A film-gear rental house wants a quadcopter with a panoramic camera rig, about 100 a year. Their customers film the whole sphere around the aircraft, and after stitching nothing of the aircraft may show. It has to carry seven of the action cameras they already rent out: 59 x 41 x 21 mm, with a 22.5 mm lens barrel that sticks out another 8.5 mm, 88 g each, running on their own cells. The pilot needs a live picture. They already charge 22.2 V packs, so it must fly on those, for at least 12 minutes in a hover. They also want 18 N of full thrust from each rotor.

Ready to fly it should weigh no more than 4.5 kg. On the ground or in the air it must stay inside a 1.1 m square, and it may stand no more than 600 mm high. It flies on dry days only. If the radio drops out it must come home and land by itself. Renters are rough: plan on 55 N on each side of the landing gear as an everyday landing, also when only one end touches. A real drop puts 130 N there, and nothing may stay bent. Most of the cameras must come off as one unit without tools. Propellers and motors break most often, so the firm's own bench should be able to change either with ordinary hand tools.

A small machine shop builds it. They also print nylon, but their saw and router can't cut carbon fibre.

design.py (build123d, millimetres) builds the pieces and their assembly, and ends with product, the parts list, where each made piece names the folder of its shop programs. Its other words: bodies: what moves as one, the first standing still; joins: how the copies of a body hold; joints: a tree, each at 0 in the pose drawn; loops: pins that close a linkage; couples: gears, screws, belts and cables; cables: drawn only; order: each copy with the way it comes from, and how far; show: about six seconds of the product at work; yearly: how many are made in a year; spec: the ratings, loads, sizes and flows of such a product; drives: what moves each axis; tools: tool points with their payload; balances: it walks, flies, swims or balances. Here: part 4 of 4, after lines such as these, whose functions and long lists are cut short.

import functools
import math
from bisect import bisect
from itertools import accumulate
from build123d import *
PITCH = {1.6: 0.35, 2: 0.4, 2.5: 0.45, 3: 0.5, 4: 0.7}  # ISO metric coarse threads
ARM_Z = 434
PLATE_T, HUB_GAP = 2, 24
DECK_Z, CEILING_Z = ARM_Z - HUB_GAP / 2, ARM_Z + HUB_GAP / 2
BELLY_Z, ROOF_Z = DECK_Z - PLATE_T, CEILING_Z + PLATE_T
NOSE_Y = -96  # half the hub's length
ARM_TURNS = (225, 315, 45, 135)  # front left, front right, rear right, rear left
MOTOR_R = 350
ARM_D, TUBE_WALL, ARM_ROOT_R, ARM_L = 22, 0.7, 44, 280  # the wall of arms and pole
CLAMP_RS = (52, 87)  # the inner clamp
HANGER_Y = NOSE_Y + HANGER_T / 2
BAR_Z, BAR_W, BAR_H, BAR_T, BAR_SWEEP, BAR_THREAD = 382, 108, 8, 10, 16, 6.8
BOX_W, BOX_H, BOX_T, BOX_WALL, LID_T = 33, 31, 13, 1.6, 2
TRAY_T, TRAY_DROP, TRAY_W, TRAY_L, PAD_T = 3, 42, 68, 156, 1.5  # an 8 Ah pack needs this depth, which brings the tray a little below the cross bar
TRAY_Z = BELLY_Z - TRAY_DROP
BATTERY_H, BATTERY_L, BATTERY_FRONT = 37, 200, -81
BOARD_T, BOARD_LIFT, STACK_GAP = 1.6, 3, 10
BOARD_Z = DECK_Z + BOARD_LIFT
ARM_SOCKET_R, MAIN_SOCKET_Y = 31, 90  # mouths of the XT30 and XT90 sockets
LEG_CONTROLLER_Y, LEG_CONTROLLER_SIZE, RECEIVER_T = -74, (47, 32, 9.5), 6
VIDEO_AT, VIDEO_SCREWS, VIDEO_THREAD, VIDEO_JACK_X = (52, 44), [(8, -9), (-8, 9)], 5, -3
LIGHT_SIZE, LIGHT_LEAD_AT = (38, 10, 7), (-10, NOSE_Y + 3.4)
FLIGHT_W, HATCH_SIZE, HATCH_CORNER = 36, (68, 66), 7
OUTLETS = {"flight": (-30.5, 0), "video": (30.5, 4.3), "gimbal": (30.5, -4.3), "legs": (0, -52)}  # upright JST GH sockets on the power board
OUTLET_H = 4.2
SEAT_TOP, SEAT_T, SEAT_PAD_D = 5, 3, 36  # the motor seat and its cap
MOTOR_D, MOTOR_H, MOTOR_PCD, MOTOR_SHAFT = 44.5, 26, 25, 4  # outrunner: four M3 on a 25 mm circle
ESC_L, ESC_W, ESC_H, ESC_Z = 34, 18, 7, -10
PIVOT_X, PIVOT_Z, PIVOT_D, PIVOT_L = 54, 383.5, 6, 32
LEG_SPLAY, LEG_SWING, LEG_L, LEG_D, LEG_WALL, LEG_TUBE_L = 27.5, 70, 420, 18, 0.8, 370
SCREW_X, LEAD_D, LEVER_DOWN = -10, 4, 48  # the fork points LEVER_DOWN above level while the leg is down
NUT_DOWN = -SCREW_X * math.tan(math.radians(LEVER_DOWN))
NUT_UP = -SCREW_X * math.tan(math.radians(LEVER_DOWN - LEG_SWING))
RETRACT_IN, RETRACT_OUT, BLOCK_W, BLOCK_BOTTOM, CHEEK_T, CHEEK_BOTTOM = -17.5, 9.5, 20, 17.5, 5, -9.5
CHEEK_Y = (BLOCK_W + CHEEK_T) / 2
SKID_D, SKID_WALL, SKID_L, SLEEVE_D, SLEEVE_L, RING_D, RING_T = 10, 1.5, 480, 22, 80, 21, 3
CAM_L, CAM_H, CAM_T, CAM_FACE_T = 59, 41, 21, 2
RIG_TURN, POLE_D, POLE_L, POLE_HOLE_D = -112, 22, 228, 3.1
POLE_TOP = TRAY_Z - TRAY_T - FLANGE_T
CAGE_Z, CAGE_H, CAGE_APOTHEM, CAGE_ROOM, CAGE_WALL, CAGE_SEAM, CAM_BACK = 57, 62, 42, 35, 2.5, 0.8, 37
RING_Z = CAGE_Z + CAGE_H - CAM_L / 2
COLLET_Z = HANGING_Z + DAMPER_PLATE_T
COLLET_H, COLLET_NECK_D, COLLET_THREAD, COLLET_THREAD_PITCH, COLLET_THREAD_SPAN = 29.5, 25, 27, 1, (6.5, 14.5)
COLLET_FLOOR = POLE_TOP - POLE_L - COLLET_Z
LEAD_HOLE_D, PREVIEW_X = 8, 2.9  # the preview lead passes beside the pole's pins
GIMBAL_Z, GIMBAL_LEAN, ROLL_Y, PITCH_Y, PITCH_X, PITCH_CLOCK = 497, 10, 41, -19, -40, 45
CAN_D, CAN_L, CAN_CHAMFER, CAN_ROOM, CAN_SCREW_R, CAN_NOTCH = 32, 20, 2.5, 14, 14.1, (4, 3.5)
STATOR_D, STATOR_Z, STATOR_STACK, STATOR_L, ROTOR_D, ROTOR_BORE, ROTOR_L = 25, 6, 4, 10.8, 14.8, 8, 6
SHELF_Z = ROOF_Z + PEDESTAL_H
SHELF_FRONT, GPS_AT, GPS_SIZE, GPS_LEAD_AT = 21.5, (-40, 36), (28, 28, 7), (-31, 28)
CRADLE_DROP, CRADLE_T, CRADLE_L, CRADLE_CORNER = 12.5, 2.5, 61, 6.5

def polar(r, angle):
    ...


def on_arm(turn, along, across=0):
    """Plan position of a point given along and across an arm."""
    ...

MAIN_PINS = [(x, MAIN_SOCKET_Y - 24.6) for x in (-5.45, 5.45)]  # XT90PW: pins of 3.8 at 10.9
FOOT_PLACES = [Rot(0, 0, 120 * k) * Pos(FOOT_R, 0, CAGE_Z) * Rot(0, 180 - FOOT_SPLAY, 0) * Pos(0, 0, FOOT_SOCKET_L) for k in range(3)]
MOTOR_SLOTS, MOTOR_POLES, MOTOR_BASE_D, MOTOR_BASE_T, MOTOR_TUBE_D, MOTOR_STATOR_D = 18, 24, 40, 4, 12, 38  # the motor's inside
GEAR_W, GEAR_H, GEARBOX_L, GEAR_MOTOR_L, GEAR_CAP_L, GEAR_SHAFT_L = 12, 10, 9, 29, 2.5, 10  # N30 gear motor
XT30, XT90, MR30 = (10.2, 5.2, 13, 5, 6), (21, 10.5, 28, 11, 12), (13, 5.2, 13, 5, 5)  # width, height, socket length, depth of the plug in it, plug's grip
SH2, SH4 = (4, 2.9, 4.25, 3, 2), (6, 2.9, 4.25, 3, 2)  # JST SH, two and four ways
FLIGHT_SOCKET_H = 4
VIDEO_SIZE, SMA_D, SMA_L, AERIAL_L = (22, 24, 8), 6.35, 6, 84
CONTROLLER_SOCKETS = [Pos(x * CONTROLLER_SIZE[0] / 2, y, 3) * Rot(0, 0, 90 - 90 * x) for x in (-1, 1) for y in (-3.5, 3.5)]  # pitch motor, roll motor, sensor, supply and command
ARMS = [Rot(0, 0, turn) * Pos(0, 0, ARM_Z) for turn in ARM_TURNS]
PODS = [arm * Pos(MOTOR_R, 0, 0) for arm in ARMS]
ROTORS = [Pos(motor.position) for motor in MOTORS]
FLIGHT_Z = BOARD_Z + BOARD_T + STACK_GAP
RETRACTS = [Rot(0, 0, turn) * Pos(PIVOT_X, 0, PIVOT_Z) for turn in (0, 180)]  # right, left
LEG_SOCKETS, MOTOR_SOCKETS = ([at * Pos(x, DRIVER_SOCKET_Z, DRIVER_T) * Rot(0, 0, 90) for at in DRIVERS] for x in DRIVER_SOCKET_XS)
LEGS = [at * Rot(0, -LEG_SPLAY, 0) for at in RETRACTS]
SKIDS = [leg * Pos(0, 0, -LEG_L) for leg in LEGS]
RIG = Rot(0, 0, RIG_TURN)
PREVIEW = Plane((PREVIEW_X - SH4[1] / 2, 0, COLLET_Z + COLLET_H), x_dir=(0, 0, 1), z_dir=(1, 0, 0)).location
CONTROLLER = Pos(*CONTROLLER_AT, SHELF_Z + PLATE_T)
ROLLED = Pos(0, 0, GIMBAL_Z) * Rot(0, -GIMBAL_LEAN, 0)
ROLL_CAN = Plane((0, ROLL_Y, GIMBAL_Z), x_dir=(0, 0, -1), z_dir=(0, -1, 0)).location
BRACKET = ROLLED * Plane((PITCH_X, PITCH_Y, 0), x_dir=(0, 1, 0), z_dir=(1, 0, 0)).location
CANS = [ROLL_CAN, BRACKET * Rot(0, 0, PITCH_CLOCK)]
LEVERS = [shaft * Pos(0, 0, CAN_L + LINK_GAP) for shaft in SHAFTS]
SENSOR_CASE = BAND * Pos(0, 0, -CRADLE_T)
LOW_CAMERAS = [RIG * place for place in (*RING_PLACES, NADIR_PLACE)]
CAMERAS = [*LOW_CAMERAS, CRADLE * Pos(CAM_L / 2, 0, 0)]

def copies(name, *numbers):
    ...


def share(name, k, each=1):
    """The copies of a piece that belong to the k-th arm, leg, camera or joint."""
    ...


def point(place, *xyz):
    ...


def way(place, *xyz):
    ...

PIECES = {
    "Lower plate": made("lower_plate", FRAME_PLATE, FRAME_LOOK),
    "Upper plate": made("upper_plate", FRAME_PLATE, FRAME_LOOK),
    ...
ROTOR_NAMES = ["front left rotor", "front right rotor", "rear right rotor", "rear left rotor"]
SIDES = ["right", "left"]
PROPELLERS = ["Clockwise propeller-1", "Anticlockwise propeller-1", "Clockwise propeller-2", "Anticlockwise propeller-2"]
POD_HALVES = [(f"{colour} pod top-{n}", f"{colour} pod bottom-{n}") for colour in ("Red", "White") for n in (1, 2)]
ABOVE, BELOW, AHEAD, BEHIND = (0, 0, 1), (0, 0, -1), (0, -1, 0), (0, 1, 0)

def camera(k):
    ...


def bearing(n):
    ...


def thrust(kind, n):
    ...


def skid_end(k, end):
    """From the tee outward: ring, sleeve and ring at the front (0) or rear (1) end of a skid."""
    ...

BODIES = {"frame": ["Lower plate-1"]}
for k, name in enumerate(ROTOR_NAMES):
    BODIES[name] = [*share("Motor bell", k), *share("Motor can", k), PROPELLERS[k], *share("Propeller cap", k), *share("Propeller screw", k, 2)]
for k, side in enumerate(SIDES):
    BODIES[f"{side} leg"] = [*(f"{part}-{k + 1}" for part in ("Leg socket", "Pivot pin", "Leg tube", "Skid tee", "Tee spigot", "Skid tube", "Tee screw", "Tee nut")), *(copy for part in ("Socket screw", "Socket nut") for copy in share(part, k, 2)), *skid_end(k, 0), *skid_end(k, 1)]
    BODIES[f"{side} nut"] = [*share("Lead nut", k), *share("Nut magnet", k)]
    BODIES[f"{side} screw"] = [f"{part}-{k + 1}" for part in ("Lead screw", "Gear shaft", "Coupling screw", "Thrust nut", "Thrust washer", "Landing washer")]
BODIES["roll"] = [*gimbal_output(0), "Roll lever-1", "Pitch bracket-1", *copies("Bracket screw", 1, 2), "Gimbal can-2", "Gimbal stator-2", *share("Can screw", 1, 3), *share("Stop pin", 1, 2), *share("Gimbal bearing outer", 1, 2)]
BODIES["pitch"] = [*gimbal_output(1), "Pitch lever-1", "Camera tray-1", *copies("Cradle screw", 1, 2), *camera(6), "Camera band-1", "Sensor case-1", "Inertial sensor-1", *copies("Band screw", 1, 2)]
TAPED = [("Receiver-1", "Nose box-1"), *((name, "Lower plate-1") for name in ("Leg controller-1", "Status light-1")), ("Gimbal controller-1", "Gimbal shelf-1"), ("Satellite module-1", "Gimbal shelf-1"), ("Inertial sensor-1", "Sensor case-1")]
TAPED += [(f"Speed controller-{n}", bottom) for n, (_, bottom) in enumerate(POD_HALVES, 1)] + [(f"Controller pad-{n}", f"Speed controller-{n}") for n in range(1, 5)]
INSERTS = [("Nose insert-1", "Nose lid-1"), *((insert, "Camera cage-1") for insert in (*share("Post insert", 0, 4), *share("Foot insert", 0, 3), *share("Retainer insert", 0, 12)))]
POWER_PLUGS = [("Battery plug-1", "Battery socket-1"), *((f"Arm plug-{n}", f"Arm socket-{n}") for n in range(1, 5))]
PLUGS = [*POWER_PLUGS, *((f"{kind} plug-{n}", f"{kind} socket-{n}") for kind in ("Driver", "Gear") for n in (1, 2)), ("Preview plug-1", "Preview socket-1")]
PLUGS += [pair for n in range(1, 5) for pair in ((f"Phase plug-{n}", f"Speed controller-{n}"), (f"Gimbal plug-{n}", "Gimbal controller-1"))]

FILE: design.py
JOINS = [
    *([*pair, "glue"] for pair in TAPED),  # double-sided tape, which peels off
    *([*pair, "press"] for pair in INSERTS),  # knurled, and melted in with an iron
    *([*pair, "press"] for pair in PLUGS),  # plugged by hand, and held by their split contacts
    *([f"Battery strap-{n}", held, "tie"] for n in (1, 2) for held in ("Battery-1", "Battery tray-1")),  # closed by hook and loop
    *([f"Camera display-{n}", f"Camera body-{n}", "glue"] for n in range(1, 8)),  # as the camera is sold
    *([f"Lens cap-{n}", f"Camera body-{n}", "press"] for n in range(1, 7)),  # pushed on and pulled off by hand
    *([socket, "Power board-1", "solder"] for _, socket in POWER_PLUGS),
    *([f"{kind} socket-{n}", f"Driver board-{n}", "solder"] for kind in ("Driver", "Gear") for n in (1, 2)),
    *([f"Rail bush-{n}", f"Hanger-{n}", "press"] for n in (1, 2)),
    *([f"Damper-{n + 1}", f"{plate} damper plate-1", "snap"] for n in range(8) for plate in ("Upper", "Lower")),
    ["Battery pad-1", "Battery tray-1", "glue"], ["Pole flange-1", "Pole tube-1", "glue"], ["Flange pin-1", "Pole flange-1", "press"],
    # The gimbal's outer rings slide into their seats, and retaining compound sets them where they come to lie
    *([f"Gimbal bearing outer-{n}", seat, "glue"] for n, seat in enumerate(("Gimbal post-1", "Gimbal can-1", "Pitch bracket-1", "Gimbal can-2"), 1)),
]
for k, tube in enumerate(share("Arm tube", 0, 4)):
    JOINS += [[half, tube, "clamp"] for half in (*share("Lower clamp", k, 2), *share("Upper clamp", k, 2), *share("Motor seat", k))] + [[liner, tube, "press"] for liner in share("Tube liner", k, 2)]
    JOINS += [[f"Lock sleeve-{k + 1}", tube, "glue"], [f"Seat pin-{k + 1}", f"Motor seat-{k + 1}", "press"]]
for k, n in enumerate((1, 2)):
    JOINS += [[dowel, f"Retract block-{n}", "press"] for dowel in (*share("Cheek dowel", k, 4), *share("Plate dowel", k, 2))] + [[f"Pivot pin-{n}", f"Leg socket-{n}", "press"], [f"Nut magnet-{n}", f"Lead nut-{n}", "glue"], [f"Thrust nut-{n}", f"Lead screw-{n}", "glue"]]
    JOINS += [[*pair, "press"] for pair in zip(share("Pivot bush", k, 2), share("Retract cheek", k, 2))] + [[soft, f"Skid tube-{n}", "press"] for end in (0, 1) for soft in skid_end(k, end)]
    JOINS += [[f"Leg tube-{n}", f"Leg socket-{n}", "glue"], [f"Tee spigot-{n}", f"Leg tube-{n}", "glue"], [f"Tee spigot-{n}", f"Skid tee-{n}", "glue"], [f"Skid tube-{n}", f"Skid tee-{n}", "glue"]]
    JOINS += [[f"Gimbal stator-{n}", f"Gimbal can-{n}", "glue"], [f"Gimbal rotor-{n}", f"Gimbal shaft-{n}", "glue"]]
    JOINS += [[ring, f"Gimbal shaft-{n}", "press"] for ring in share("Gimbal bearing inner", k, 2)] + [[pin, f"Gimbal can-{n}", "press"] for pin in share("Stop pin", k, 2)]

# Rotors: at 8,000 rpm and 15 A a 13 inch propeller lifts 18 N, so four lift 1.8 times the weight; a hover takes 6,000 rpm and 0.17 N m. The peak of 0.5 N m takes 22 A, while a rotor speeds up.
# Legs: 0.055 N m on the greased M4 x 0.7 screw, 21% efficient with the friction of slots and bearings, is 1.07 N m at the fork's least arm of 10 mm; the driver's 0.49 A allows 1.5 N m. The leg's weight asks 0.42 N m.
#   The stroke of 15.1 mm takes 21.6 turns, 5.9 s at 220 rpm. The screw's lead angle of 3.6 degrees locks it. A landing at nearly 3 g is 55 N on each skid: 10.7 N m, 715 N on the nut and 480 N in the screw.
#   That is 465 MPa of Hertz pressure under the barrel, 60 MPa in the prongs, and 0.3 of the F6-12M's 1.6 kN; on one end of the skid it puts 25 MPa on the bushes, which bear 250, and 66 MPa in the spigot.
#   At 130 N a skid, a drop at 1 m/s, these are 715 MPa, 140 MPa, 0.7, 60 MPa and 155 MPa, and nothing yields.
# Gimbal: the motors drive their axes directly, with 0.05 N m at the controller's 0.5 A; the weights ask 0.01 N m. Pitch goes 35 degrees past the zenith, for flight nose down.
#   The stop pins act 3 to 6 degrees beyond the ranges, and up to them the cradle clears the hub in every pose.
JOINTS = [{"name": name, "type": "hinge", "on": "frame", "moves": name, "at": point(at, 0, 0, 0), "axis": ABOVE} for name, at in zip(ROTOR_NAMES, ROTORS)]
DRIVES = [{"joint": name, "by": [f"Motor stator-{k + 1}", f"Motor can-{k + 1}"], "rated": 0.22, "peak": 0.5, "speed": 48000} for k, name in enumerate(ROTOR_NAMES)]
LOOPS, COUPLES = [], []
for n, (side, at) in enumerate(zip(SIDES, RETRACTS), 1):
    leg, nut, screw, trunnion = f"{side} leg", f"{side} nut", f"{side} screw", point(at, SCREW_X, 0, NUT_DOWN)
    JOINTS += [
        {"name": leg, "type": "hinge", "on": "frame", "moves": leg, "at": point(at, 0, 0, 0), "axis": way(at, 0, -1, 0), "range": [0, LEG_SWING]},
        {"name": nut, "type": "slide", "on": "frame", "moves": nut, "at": trunnion, "axis": BELOW, "range": [0, round(NUT_DOWN - NUT_UP, 3)]},
        {"name": screw, "type": "hinge", "on": "frame", "moves": screw, "at": trunnion, "axis": ABOVE},
    ]
    LOOPS.append({"type": "slot", "between": [leg, nut], "at": trunnion, "axis": BEHIND, "along": way(at, SCREW_X, 0, NUT_DOWN)})
    COUPLES.append({"follows": screw, "drive": nut, "ratio": 360 / PITCH[LEAD_D], "between": [f"Lead screw-{n}", f"Lead nut-{n}"]})
    DRIVES.append({"joint": leg, "by": [f"Gear motor-{n}", f"Gear shaft-{n}"], "rated": 1, "peak": 1.4, "speed": 12})
JOINTS += [
    {"name": "gimbal roll", "type": "hinge", "on": "frame", "moves": "roll", "at": point(ROLL_CAN, 0, 0, CAN_L / 2), "axis": AHEAD, "range": [-45 - GIMBAL_LEAN, 45 - GIMBAL_LEAN]},
    {"name": "gimbal pitch", "type": "hinge", "on": "roll", "moves": "pitch", "at": point(BRACKET, 0, 0, CAN_L / 2), "axis": way(BRACKET, 0, 0, 1), "range": [-35, 93]},
]
DRIVES += [{"joint": name, "by": [f"Gimbal stator-{n}", f"Gimbal rotor-{n}"], "rated": 0.03, "peak": 0.05, "speed": 120} for n, name in enumerate(("gimbal roll", "gimbal pitch"), 1)]


def put(names, side=None, travel=20):
    names = [names] if isinstance(names, str) else names
    return {"put": names, "from": list(side), "travel": travel} if side else {"put": names}


def group(name, *steps):
    return {"group": name, "steps": list(steps)}


def retract_steps(k):
    at, n, name, sides = RETRACTS[k], k + 1, SIDES[k], [(2 * k, -1), (2 * k + 1, 1)]
    return [
        group(f"{name} gear motor", put([f"Gear motor-{n}", f"Gear shaft-{n}"]), put(f"Motor plate-{n}", BELOW, 12), put(share("Gear screw", k, 2), BELOW, 12)),
        group(f"{name} socket", put(f"Leg socket-{n}"), put(f"Pivot pin-{n}", AHEAD, PIVOT_L)),
        group(f"{name} nut", put(f"Lead nut-{n}"), put(f"Nut magnet-{n}", BEHIND, 6)),
        group(f"{name} board", put(f"Driver board-{n}"), put([f"Driver socket-{n}", f"Gear socket-{n}"], BEHIND, 6)),
        *(group(f"cheek {j + 1}", put(f"Retract cheek-{j + 1}"), put(f"Pivot bush-{j + 1}", way(at, 0, -y, 0), 10)) for j, y in sides),
        group(
            f"{name} retract", put(f"Retract block-{n}"), put(share("Plate dowel", k, 2), ABOVE, 8), *(put(share("Cheek dowel", j, 2), way(at, 0, y, 0), 8) for j, y in sides),
            put(thrust("Landing", n), ABOVE, 16), put(f"Lead screw-{n}", ABOVE, 48), put(thrust("Thrust", n), BELOW, 34), put(f"Thrust nut-{n}", BELOW, 30),
            put(f"@{name} gear motor", ABOVE, 12), put(f"Plate screw-{n}", ABOVE, 36), put(f"Coupling screw-{n}", way(at, -1, 0, 0), 10), put(f"@{name} nut", BELOW, 28),
            put(f"@{name} socket", way(at, -SCREW_X, 0, -NUT_DOWN), 40),
            *(step for j, y in sides for step in (put(f"@cheek {j + 1}", way(at, 0, y, 0), 10), put(share("Cheek screw", j, 2), way(at, 0, y, 0), 14))),
            *(put(part, AHEAD, 14) for part in (f"Cover spacer-{n}", f"Retract cover-{n}", f"Cover screw-{n}")),
            *(put(part, BEHIND, 10) for part in (share("Driver spacer", k, 2), f"@{name} board", share("Driver screw", k, 2))),
        ),
        group(
            f"{name} leg", put(f"Skid tee-{n}"), *(put(f"{part}-{n}", way(LEGS[k], 0, 0, 1), 28) for part in ("Tee spigot", "Leg tube")),
            put(f"Skid tube-{n}", AHEAD, SKID_L / 2 + 25), put(f"Tee screw-{n}", way(LEGS[k], 1, 0, 0), 20), put(f"Tee nut-{n}", way(LEGS[k], -1, 0, 0), 8),
            *(put(soft, side, SLEEVE_L + 10) for end, side in enumerate((AHEAD, BEHIND)) for soft in skid_end(k, end)),
        ),
    ]


def arm_steps(k):
    n, (top, bottom) = k + 1, POD_HALVES[k]
    motor = [*(f"Motor {part}-{n}" for part in ("base", "stator", "winding", "can", "bell")), *share("Motor bearing", k, 2)]
    return [
        group(f"pod {n}", put(bottom), put(f"Speed controller-{n}", ABOVE, 15), put(f"Controller pad-{n}", ABOVE, 10), put(f"Phase plug-{n}", way(ARMS[k], 1, 0, 0), 6)),
        group(f"seat {n}", put(f"Motor seat-{n}"), put(f"Seat pin-{n}", ABOVE, 8)),
        group(
            f"arm {n}", put(f"Arm tube-{n}"), put(f"Lock sleeve-{n}", ABOVE, 24), *(put(liner, way(ARMS[k], x, 0, 0), 6) for liner, x in zip(share("Tube liner", k, 2), (-1, 1))),
            put(f"@seat {n}", ABOVE, 15), put(f"Seat cap-{n}", BELOW, 15), put(share("Seat screw", k, 4), ABOVE), put(motor, ABOVE, 12),
            put(share("Motor screw", k, 4), BELOW), put(f"@pod {n}", BELOW), put(top, ABOVE, 40), put(share("Pod screw", k, 2) + share("Lug screw", k, 2), BELOW, 30),
        ),
    ]


def joint_steps(k, link):
    """One gimbal joint, built up on the link that closes its can."""
    n, out, back = k + 1, way(CANS[k], 0, 0, 1), way(CANS[k], 0, 0, -1)
    return [
        group(f"can {n}", put(f"Gimbal can-{n}"), put(share("Stop pin", k, 2), out, 6), put(bearing(2 * n), back, 22), put(f"Gimbal stator-{n}", back, 16)),
        group(f"shaft {n}", put(f"Gimbal shaft-{n}"), put(f"Gimbal rotor-{n}", back, 15)),
        group(
            f"joint {n}", put(link), put(bearing(2 * n - 1), out, 10), put(f"@shaft {n}", out, 10), put(f"@can {n}", out, 28), put(share("Can screw", k, 3), back, 10),
            put(("Roll lever-1", "Pitch lever-1")[k], out, 10), put(f"Lever screw-{n}", way(LEVERS[k], 1, 0, 0), 16), put(f"Shaft clip-{n}", out, 4),
        ),
    ]


def camera_steps(k):
    out = way(CAMERAS[k], 0, 0, 1)
    return [put(share("Retainer insert", k, 2), out, 8), put(camera(k), out, 12), put(f"Retainer-{k + 1}", out, 12), put(share("Retainer screw", k, 2), out, 32), put(f"Lens cap-{k + 1}", out, 10)]


GIMBAL_UP, GIMBAL_DOWN = way(ROLLED, 0, 0, 1), way(ROLLED, 0, 0, -1)
ORDER = [
    *retract_steps(0), *retract_steps(1), *(step for k in range(4) for step in arm_steps(k)), *joint_steps(0, "Gimbal post-1"), *joint_steps(1, "Pitch bracket-1"),
    group("sensor", put("Sensor case-1"), put("Inertial sensor-1", GIMBAL_UP, 8)),
    group(
        "cradle", put("@joint 2"), put("Camera tray-1", GIMBAL_DOWN, 10), put(copies("Cradle screw", 1, 2), GIMBAL_DOWN, 10), put(camera(6), GIMBAL_UP, 32), put("Camera band-1", GIMBAL_UP, 34),
        put("@sensor", GIMBAL_DOWN, 8), put(copies("Band screw", 1, 2), GIMBAL_DOWN, 14),
    ),
    group("shelf", put("Gimbal shelf-1"), put(["Gimbal controller-1", "Satellite module-1"], ABOVE, 10)),
    group("nose", put("Nose box-1"), put("Receiver-1", BEHIND, 14), put("Nose lid-1", BEHIND, 8), put(copies("Box screw", 1, 2), BEHIND, 24), put("Nose insert-1", ABOVE, 10)),
    group("roof", put("Upper plate-1"), put("@nose", AHEAD, 16), put("Nose screw-1", ABOVE, 12), put("@joint 1", ABOVE, 10), put(copies("Pedestal screw", 1, 2), BELOW, 12)),
    group("hangers", put("Cross bar-1"), put(copies("Hanger", 1, 2), BEHIND, 26), put(copies("Bar screw", 1, 2), BEHIND, 24), put("Rail bush-1", (1, 0, 0), 12), put("Rail bush-2", (-1, 0, 0), 12)),
    group("power board", put("Power board-1"), put([*share("Arm socket", 0, 4), "Battery socket-1"], ABOVE, 12)),
    group(
        "dampers", put("Pole collet-1"), put("Upper damper plate-1", BELOW, 6), put(share("Collet screw", 0, 3), BELOW, 12), put(share("Damper", 0, 8), BELOW, 8), put("Lower damper plate-1", BELOW, 8),
    ),
    group("tray", put("Battery tray-1"), put("Pole flange-1", BELOW, 8), put(share("Flange screw", 0, 4), ABOVE, 10), put("Battery pad-1", ABOVE, 6)),
    group(
        "rig", put("Camera cage-1"), put(share("Post insert", 0, 4), ABOVE, 8), *(step for k in range(6) for step in camera_steps(k)),
        *(put(f"Foot {part}-{k + 1}", way(RIG * at, 0, 0, 1), 30) for k, at in enumerate(FOOT_PLACES) for part in ("insert", "rod")),
        put("@dampers", ABOVE, 8), put(share("Safety post", 0, 4), ABOVE, 50), put("Preview socket-1", ABOVE, 24), put("Preview plug-1", ABOVE, 6), put("Pole tube-1", ABOVE, 28), put("Collet pin-1", AHEAD, 60), put("Collar nut-1", ABOVE, POLE_L + 8),
        put("@tray", ABOVE, 28), put("Flange pin-1", AHEAD, 40),
    ),
    put("Lower plate-1"), put(["@right retract", "@left retract"], BELOW, 36), put(share("Retract stay", 0, 4), ABOVE, 30), put(share("Retract screw", 0, 8), ABOVE, 36),
    put(copies("Gear plug", 1, 2) + copies("Driver plug", 1, 2), ABOVE, 3.5),
    put("@hangers", BELOW, 10), put(copies("Hanger stud", 1, 2), ABOVE, 16), put(share("Hub post", 0, 4), ABOVE, 36), put(copies("Post screw", 1, 2), BELOW, 12),
    put(share("Tray post", 0, 4), BELOW, 10), put(share("Tray screw", 0, 4), ABOVE, 12), put("Video transmitter-1", BELOW, 36), put(copies("Video screw", 1, 2), ABOVE, 12), put("Status light-1", BELOW, 12), put("Leg controller-1", ABOVE, 36),
    put(share("Board spacer", 0, 6), ABOVE, 30), put("@power board", ABOVE, 34), put(share("Stack screw", 0, 4) + copies("Board screw", 1, 2), BELOW, 30), put(copies("Board nut", 1, 2), ABOVE),
    put(share("Stack spacer", 0, 4), ABOVE, 24), put("Flight controller-1", ABOVE), put(share("Stack nut", 0, 4), ABOVE, 12),
    put(share("Lower clamp", 0, 8), ABOVE, 26), put(share("Clamp screw", 0, 16), BELOW, 10), put([f"@arm {n}" for n in range(1, 5)], ABOVE, 30), put(share("Upper clamp", 0, 8), ABOVE),
    *(put(f"Arm plug-{k + 1}", way(arm, 1, 0, 0), 6) for k, arm in enumerate(ARMS)),
    put("@roof", ABOVE, 40), put(copies("Post screw", 3, 4), ABOVE, 12), put(share("Clamp bolt", 0, 16), ABOVE, 24), put(share("Stay screw", 0, 4), ABOVE, 12),
    put(share("Lock bolt", 0, 4), BELOW, 38), put(share("Lock knob", 0, 6), ABOVE, 10), put("Video aerial-1", BELOW, 10),
    put("@shelf", AHEAD, 32), put(copies("Pedestal screw", 3, 4), ABOVE, 45), put("@cradle", AHEAD, 30), put(copies("Bracket screw", 1, 2), way(ROLLED, -1, 0, 0), 14),
    put(copies("Gimbal plug", 1, 2), (-1, 0, 0), 5), put(copies("Gimbal plug", 3, 4), (1, 0, 0), 5),
    put("@rig", BELOW, 50), put(share("Tray screw", 1, 4), BELOW, 12),
    *(step for k, side in enumerate(SIDES) for step in (put(f"@{side} leg", way(LEGS[k], 0, 0, -1), 32), put(share("Socket screw", k, 2), AHEAD, 30), put(share("Socket nut", k, 2), BEHIND, 8))),
    put("Battery-1", BEHIND, BATTERY_L), {"put": copies("Battery strap", 1, 2), "in_place": "wound"}, put("Battery plug-1", BEHIND, 20),
    put(PROPELLERS, ABOVE, 10), put(share("Propeller cap", 0, 4), ABOVE, 8), put(share("Propeller screw", 0, 8), ABOVE, 14),
]


def lead(d, colour, *corners, bodies=None):
    """A cable along straight runs from corner to corner, with bends of a little over three diameters. bodies: {corner number: body} for corners that aren't on the frame."""
    spots, through = [Vector(corner) for corner in corners], []
    runs = [(b - a).normalized() for a, b in zip(spots, spots[1:])]
    for k, spot in enumerate(spots):
        before, after = runs[max(k - 1, 0)], runs[min(k, len(runs) - 1)]
        setback = 3.15 * d * math.tan(math.radians(before.get_angle(after)) / 2)
        ends = [(spot - before * setback, before), (spot + after * setback, after)] if setback > 0.01 else [(spot, after)]
        through += [[(bodies or {}).get(k, "frame"), [round(v, 2) for v in at], [round(v, 4) for v in heading]] for at, heading in ends]
    return {"d": d, "finish": f"{colour} rubber", "through": through}


def route(place, *corners):
    return [point(place, *corner) for corner in corners]


def flight_socket(k, across, out=0):
    """A place on the flight controller's edge that faces arm k, or so far out from it."""
    return (*on_arm(ARM_TURNS[k], FLIGHT_W / 2 + out, across), FLIGHT_SOCKET_Z)


def outlet(name, z):
    """Out of a socket on the power board, and straight up to z."""
    return (*OUTLETS[name], BOARD_Z + BOARD_T + OUTLET_H), (*OUTLETS[name], z)


def out_of(place, size, out=0):
    """Where a lead leaves the plug at this place, or so far out from there."""
    return point(place, size[4] + out, 0, size[1] / 2)


def twisted(side, *middle):
    """Corners of one core of a pair that is twisted round a line along x; it starts and ends level, on that side."""
    corners = []
    for a, b in zip(middle, middle[1:]):
        steps = 4 * max(1, round((b[0] - a[0]) / TWIST_PITCH))
        corners += [Vector(a) + (Vector(b) - Vector(a)) * (k / steps) + Vector(0, *polar(side * TWIST_R, 90 * k)) for k in range(steps)]
    return [tuple(corner) for corner in (*corners, Vector(middle[-1]) + Vector(0, side * TWIST_R, 0))]


TWIST_PITCH, TWIST_R, HATCH_LEAD_XY = 50, 1.6, 25
FLIGHT_SOCKET_Z = FLIGHT_Z + BOARD_T + FLIGHT_SOCKET_H / 2
PLUG_Z, MAIN_PLUG_Z, PACK_Z = BOARD_Z + BOARD_T + XT30[1] / 2 - ARM_Z, BOARD_Z + BOARD_T + XT90[1] / 2, TRAY_Z + PAD_T + BATTERY_H / 2
PACK_END, ESC_END, ESC_MID = BATTERY_FRONT + BATTERY_L, MOTOR_R - ESC_L / 2, ESC_Z + ESC_H / 2
LEG_CONTROLLER_TOP, SHELF_TOP, TERMINAL_Z = DECK_Z + LEG_CONTROLLER_SIZE[2], SHELF_Z + PLATE_T, BELLY_Z + GEAR_MOTOR_L + 1

RECEIVER_BACK = NOSE_Y - LID_T - BOX_T + BOX_WALL + RECEIVER_T
WINDING_R, NOTCH_Z, VIDEO_LEAD_Z, VIDEO_FRONT = STATOR_D / 2 - 1.3, 2.7, BELLY_Z - VIDEO_SIZE[2] / 2, VIDEO_AT[1] - VIDEO_SIZE[1] / 2
PITCH_PLUG, ROLL_PLUG, SENSOR_PLUG, SUPPLY_PLUG = (CONTROLLER * at for at in CONTROLLER_SOCKETS)
GIMBAL_PLUG_Z, BAY_X, GROOVE_Z = out_of(ROLL_PLUG, SH4)[2], PIVOT_X + RETRACT_IN - 1.5, POLE_TOP + 2.9

# Supply rails
#   22.2 V: the 6S 8 Ah pack (120 A) -> 10 AWG leads -> XT90, plus on its pin 2 -> power board, with a 0.5 milliohm shunt; 25 A in a hover, for 15 minutes, and 64 A for the seconds of full throttle.
#     As on every multicopter, neither a fuse nor a cut-off lies in the rotors' supply, since its opening would drop the aircraft: the flight controller reads voltage and current, and lands at 3.4 V a cell.
#   12 V, 3 A: a 3 A fuse and a step-down converter on the power board -> leg controller (1 A at most), gimbal controller (1 A), video transmitter (0.3 A). A fault here leaves the aircraft flying.
#   5 V, 3 A: a second converter -> flight controller (0.5 A), and through it the receiver, the status light and the satellite module (0.1 A each).
# Drives and sensors
#   Rotors, 6 A each in a hover, 16 A at full throttle and 22 A for moments: XT30 -> a 16 AWG pair in the arm, twisted so that the compass feels no field -> 40 A speed controller in the pod -> MR30 -> three phase leads;
#     a pulse lead from the flight controller; no encoder, no brake.
#   Legs, 0.49 A each: leg controller -> four cores (12 V, ground, up, down) -> DRV8871 on the driver board, which limits the current -> two cores to the gear motor. At each end of travel the nut's magnet
#     trips a Hall switch that cuts the command for that way, 0.5 mm before the slot's end. The controller sees the current cease, and reports a stroke of over 10 s as a jam; the screw locks itself.
#   Gimbal, 0.5 A a motor: gimbal controller -> three-core lead to the roll stator, and another through the hollow roll shaft to the pitch stator, its plug's housing put on after threading;
#     the inertial sensor under the camera is their feedback.
# The cameras run on their own cells. A sync lead goes from one to the next in the cage; the top one is triggered through the sensor's lead.
#     The preview lead has a plug in the pole's foot, and slack enough to come out of it when the rig is taken off.
#   The flight controller keeps the video transmitter at 25 mW, 0.6 W of heat, until the rotors are armed.
#   An aircraft has no stop button: the disarm switch on the radio stops the rotors, and the XT90 plug is the isolator. If the signal is lost, it flies home, lowers its legs and lands.
CABLES = [lead(4.5, colour, (x, MAIN_SOCKET_Y + XT90[4], MAIN_PLUG_Z), (x, PACK_END + 17, MAIN_PLUG_Z), (x, PACK_END + 17, PACK_Z), (x, PACK_END, PACK_Z)) for colour, (x, _) in zip(("black", "red"), MAIN_PINS)]
for k, (arm, pod) in enumerate(zip(ARMS, PODS)):
    middle = (ARM_SOCKET_R + XT30[4], 0, PLUG_Z), (CLAMP_RS[1], 6.2, -1), (ESC_END - 45, 0, -3), (ESC_END, 0, ESC_MID + 1.5)  # the pair passes one side of the lock sleeve, and the pulse lead the other
    CABLES += [lead(3, colour, *route(arm, *twisted(side, *middle))) for colour, side in (("red", -1), ("black", 1))]
    CABLES.append(lead(1.2, "white", flight_socket(k, -3), *route(arm, (ARM_ROOT_R - 10, -3, FLIGHT_SOCKET_Z - ARM_Z), (CLAMP_RS[1], -5, 3), (ESC_END - 25, -6, ESC_MID + 3.5), (ESC_END, -6, ESC_MID + 2.5))))
    CABLES += [lead(2.3, "black", *route(pod, (ESC_L / 2 + MR30[4], y, ESC_MID), (29.5, y, ESC_MID), (29.5, y, SEAT_TOP + 3.1), (MOTOR_BASE_D / 2, y, SEAT_TOP + 3.1))) for y in (-3.5, 0, 3.5)]
for side, leg_socket, motor_socket in zip((1, -1), LEG_SOCKETS, MOTOR_SOCKETS):
    supply, motor, bay = out_of(leg_socket, SH4), out_of(motor_socket, SH2), side * BAY_X
    for colour, pin in (("red", -1.5), ("black", -0.5), ("white", 0.5), ("yellow", 1.5)):  # 12 V, ground, up and down
        x, y, z = supply[0] + pin, supply[1], ARM_Z - 0.5 + pin
        CABLES.append(lead(0.8, colour, (side * 12 + pin, -62, LEG_CONTROLLER_TOP), (side * 12 + pin, -62, z + 4), (side * 13, -44, z), (bay, -CHEEK_Y, z), (bay, CHEEK_Y, z), (x, y, z), (x, y, supply[2])))
    CABLES.append(lead(1.2, "black", (side * (PIVOT_X + SCREW_X - GEAR_H / 2), 0, TERMINAL_Z), (bay, 0, TERMINAL_Z), (bay, 0, ARM_Z + 3), (bay, CHEEK_Y, ARM_Z + 3), (*motor[:2], ARM_Z + 3), motor))
CABLES += [
    lead(1.5, "black", *outlet("flight", FLIGHT_SOCKET_Z), flight_socket(0, -7, 9), flight_socket(0, -7)),
    lead(1.5, "red", *outlet("legs", ARM_Z + 3), (0, -63, ARM_Z + 3), (0, -63, LEG_CONTROLLER_TOP)),
    lead(1.2, "white", flight_socket(1, -7), flight_socket(1, -7, 6), (6, -68, FLIGHT_SOCKET_Z), (6, -68, LEG_CONTROLLER_TOP)),
    lead(1.2, "black", (-1.5, RECEIVER_BACK, ARM_Z + 1), (-1.5, -76, ARM_Z + 1), (-6, -62, FLIGHT_SOCKET_Z), flight_socket(0, 8, 6), flight_socket(0, 8)),
    # The receiver's aerials: one hangs at the nose, and the other stands out level behind the hub
    lead(1.2, "black", (1.2, RECEIVER_BACK, ARM_Z + 1), (1.2, NOSE_Y + 5, ARM_Z + 1), (20, NOSE_Y + 5, ARM_Z + 1), (20, NOSE_Y - 4, ARM_Z + 1), (20, NOSE_Y - 4, BELLY_Z - 10), (23, HANGER_Y, BAR_Z + 10), (23, HANGER_Y, BAR_Z - 8), (17, HANGER_Y, BAR_Z - 24)),
    lead(1.2, "black", (0, RECEIVER_BACK, ARM_Z + 2.5), (0, -76, ARM_Z + 2.5), (-3, -62, CEILING_Z - 2), (-8, -20, CEILING_Z - 2), (-8, 20, CEILING_Z - 2), (-14, 70, CEILING_Z - 2), (-14, -NOSE_Y, CEILING_Z - 2), (-50, 45 - NOSE_Y, CEILING_Z - 2)),
    lead(1.2, "black", (*LIGHT_LEAD_AT, BELLY_Z), (*LIGHT_LEAD_AT, FLIGHT_SOCKET_Z + 2), (-10, -40, FLIGHT_SOCKET_Z + 2), flight_socket(0, 5.5, 7), flight_socket(0, 5.5)),
    lead(1.6, "black", (*GPS_LEAD_AT, SHELF_TOP), (*GPS_LEAD_AT, SHELF_Z - 3), (-HATCH_LEAD_XY, HATCH_LEAD_XY, ROOF_Z + 3), (-HATCH_LEAD_XY, HATCH_LEAD_XY, FLIGHT_SOCKET_Z), flight_socket(3, 3)),
    lead(1.2, "red", *outlet("gimbal", CEILING_Z - 4), (27, 24, CEILING_Z - 4), (27, 24, GIMBAL_PLUG_Z), out_of(SUPPLY_PLUG, SH4, 5), out_of(SUPPLY_PLUG, SH4)),
    lead(1.2, "white", flight_socket(2, 7.5), flight_socket(2, 7.5, 8), (24, 26.5, CEILING_Z - 3.5), (25, 26.5, ROOF_Z + 6), out_of(SUPPLY_PLUG, SH4, 11), out_of(SUPPLY_PLUG, SH4)),
    lead(1.2, "red", *outlet("video", ARM_Z + 6), (37, 16, ARM_Z + 6), (52, 18, ARM_Z + 6), (52, 18, VIDEO_LEAD_Z), (52, VIDEO_FRONT, VIDEO_LEAD_Z)),
    lead(1, "white", flight_socket(2, -7.5), flight_socket(2, -7.5, 6), (37, 17, ARM_Z + 7.5), (54, 19, ARM_Z + 7.5), (54, 19, VIDEO_LEAD_Z), (54, VIDEO_FRONT, VIDEO_LEAD_Z)),
    lead(1.6, "black", point(LOW_CAMERAS[0], 0, 0, 0), (0, 0, RING_Z), (0, 0, COLLET_Z + COLLET_FLOOR / 2), (PREVIEW_X, 0, COLLET_Z + COLLET_FLOOR + 4), point(PREVIEW, -SH4[2], 0, SH4[1] / 2)),
    lead(
        1.6, "black", out_of(PREVIEW, SH4), *((PREVIEW_X + 4 * (k % 2), 7 * (-1) ** (k // 2) * (k % 2), COLLET_Z + COLLET_H + 12 + 10 * k) for k in range(17)),
        (PREVIEW_X, 0, GROOVE_Z), (29, 0, GROOVE_Z), (29, 25.5, GROOVE_Z), (43, 25.5, GROOVE_Z), (43, 25.5, VIDEO_LEAD_Z), (43, VIDEO_FRONT, VIDEO_LEAD_Z),
    ),
    lead(1.2, "black", out_of(ROLL_PLUG, SH4), out_of(ROLL_PLUG, SH4, 5), *route(ROLL_CAN, (CAN_D / 2 + 3.5, -20, NOTCH_Z), (CAN_D / 2 + 3.5, 0, NOTCH_Z), (WINDING_R, 0, NOTCH_Z))),
    lead(
        1.2, "black", out_of(PITCH_PLUG, SH4), out_of(PITCH_PLUG, SH4, 7), (-22, 34, GIMBAL_Z - 12), (-20, 52, GIMBAL_Z - 6), (0, 52, GIMBAL_Z), *route(ROLLED, (0, 10, 0), (-27, 10, 14)), *route(CANS[1], (27, 0, NOTCH_Z), (WINDING_R, 0, NOTCH_Z)),
        bodies=dict.fromkeys(range(5, 9), "roll"),
    ),
    lead(
        1.2, "black", out_of(SENSOR_PLUG, SH4), out_of(SENSOR_PLUG, SH4, 5), (20, 14, GIMBAL_PLUG_Z), (16, 2, ROOF_Z + 8), (34, -10, ROOF_Z + 10), *route(SENSOR_CASE, (17, 0, -2), (4.5, 0, -2)),
        bodies={5: "pitch", 6: "pitch"},
    ),
    lead(1, "black", *route(SENSOR_CASE, (4.5, 1.2, -1.8), (9, 1.2, -1.8), (14, 6, -1.8), (14, 6, CRADLE_T)), bodies=dict.fromkeys(range(4), "pitch")),
]
CABLES += [lead(1.6, "black", *route(a, (10, 6, 0), (10, 6, -14)), *route(b, (10, -6, -14), (10, -6, 0))) for a, b in zip(LOW_CAMERAS, LOW_CAMERAS[1:5])]
CABLES.append(lead(1.6, "black", *route(LOW_CAMERAS[4], (10, 6, 0), (10, 6, 4 - CAM_BACK)), point(LOW_CAMERAS[4], RING_Z - CAGE_Z, 6, 4 - CAM_BACK)))


def spin(turns):
    """All four rotors at so many turns, neighbours opposed."""
    return {name: 360 * turns * (-1, 1)[k % 2] for k, name in enumerate(ROTOR_NAMES)}


product = {
    "name": "Quadcopter with panoramic camera rig",
    "yearly": 100,
    "pieces": PIECES,
    "bodies": BODIES,
    "joins": JOINS,
    "joints": JOINTS,
    "loops": LOOPS,
    "couples": COUPLES,
    "drives": DRIVES,
    "tools": [
        {"on": "Camera tray-1", "at": point(CAMERAS[-1], 0, 0, CAM_T / 2), "payload_kg": 0.09},
        {"on": "Camera cage-1", "at": [0, 0, RING_Z], "payload_kg": 0.53},
    ],
    "balances": True,  # it flies
    "cables": CABLES,
    "order": ORDER,
    "show": [
        {"move": {**spin(2), "gimbal roll": -GIMBAL_LEAN}, "seconds": 1},
        {"move": {**spin(7), "right leg": LEG_SWING, "left leg": LEG_SWING}, "seconds": 2, "steady": True},
        {"move": {**spin(10), "gimbal pitch": 90, "gimbal roll": 20}, "seconds": 1.2, "steady": True},
        {"move": {**spin(13), "gimbal pitch": -30, "gimbal roll": -45}, "seconds": 1.2, "steady": True},
        {"move": {**spin(17), "right leg": 0, "left leg": 0, "gimbal roll": 0, "gimbal pitch": 0}, "seconds": 2},
    ],
    "spec": {
        "grams": 3800,
        "volts": 22.2,
        "loads": [  # a landing at nearly 3 g, and full thrust
            {"on": "Skid tee-1", "newtons": 55, "way": ABOVE, "at": point(SKIDS[0], 0, 0, 0)},
            {"on": "Motor bell-1", "newtons": 18, "way": ABOVE, "at": point(ROTORS[0], 0, 0, MOTOR_H)},
        ],
    },
}
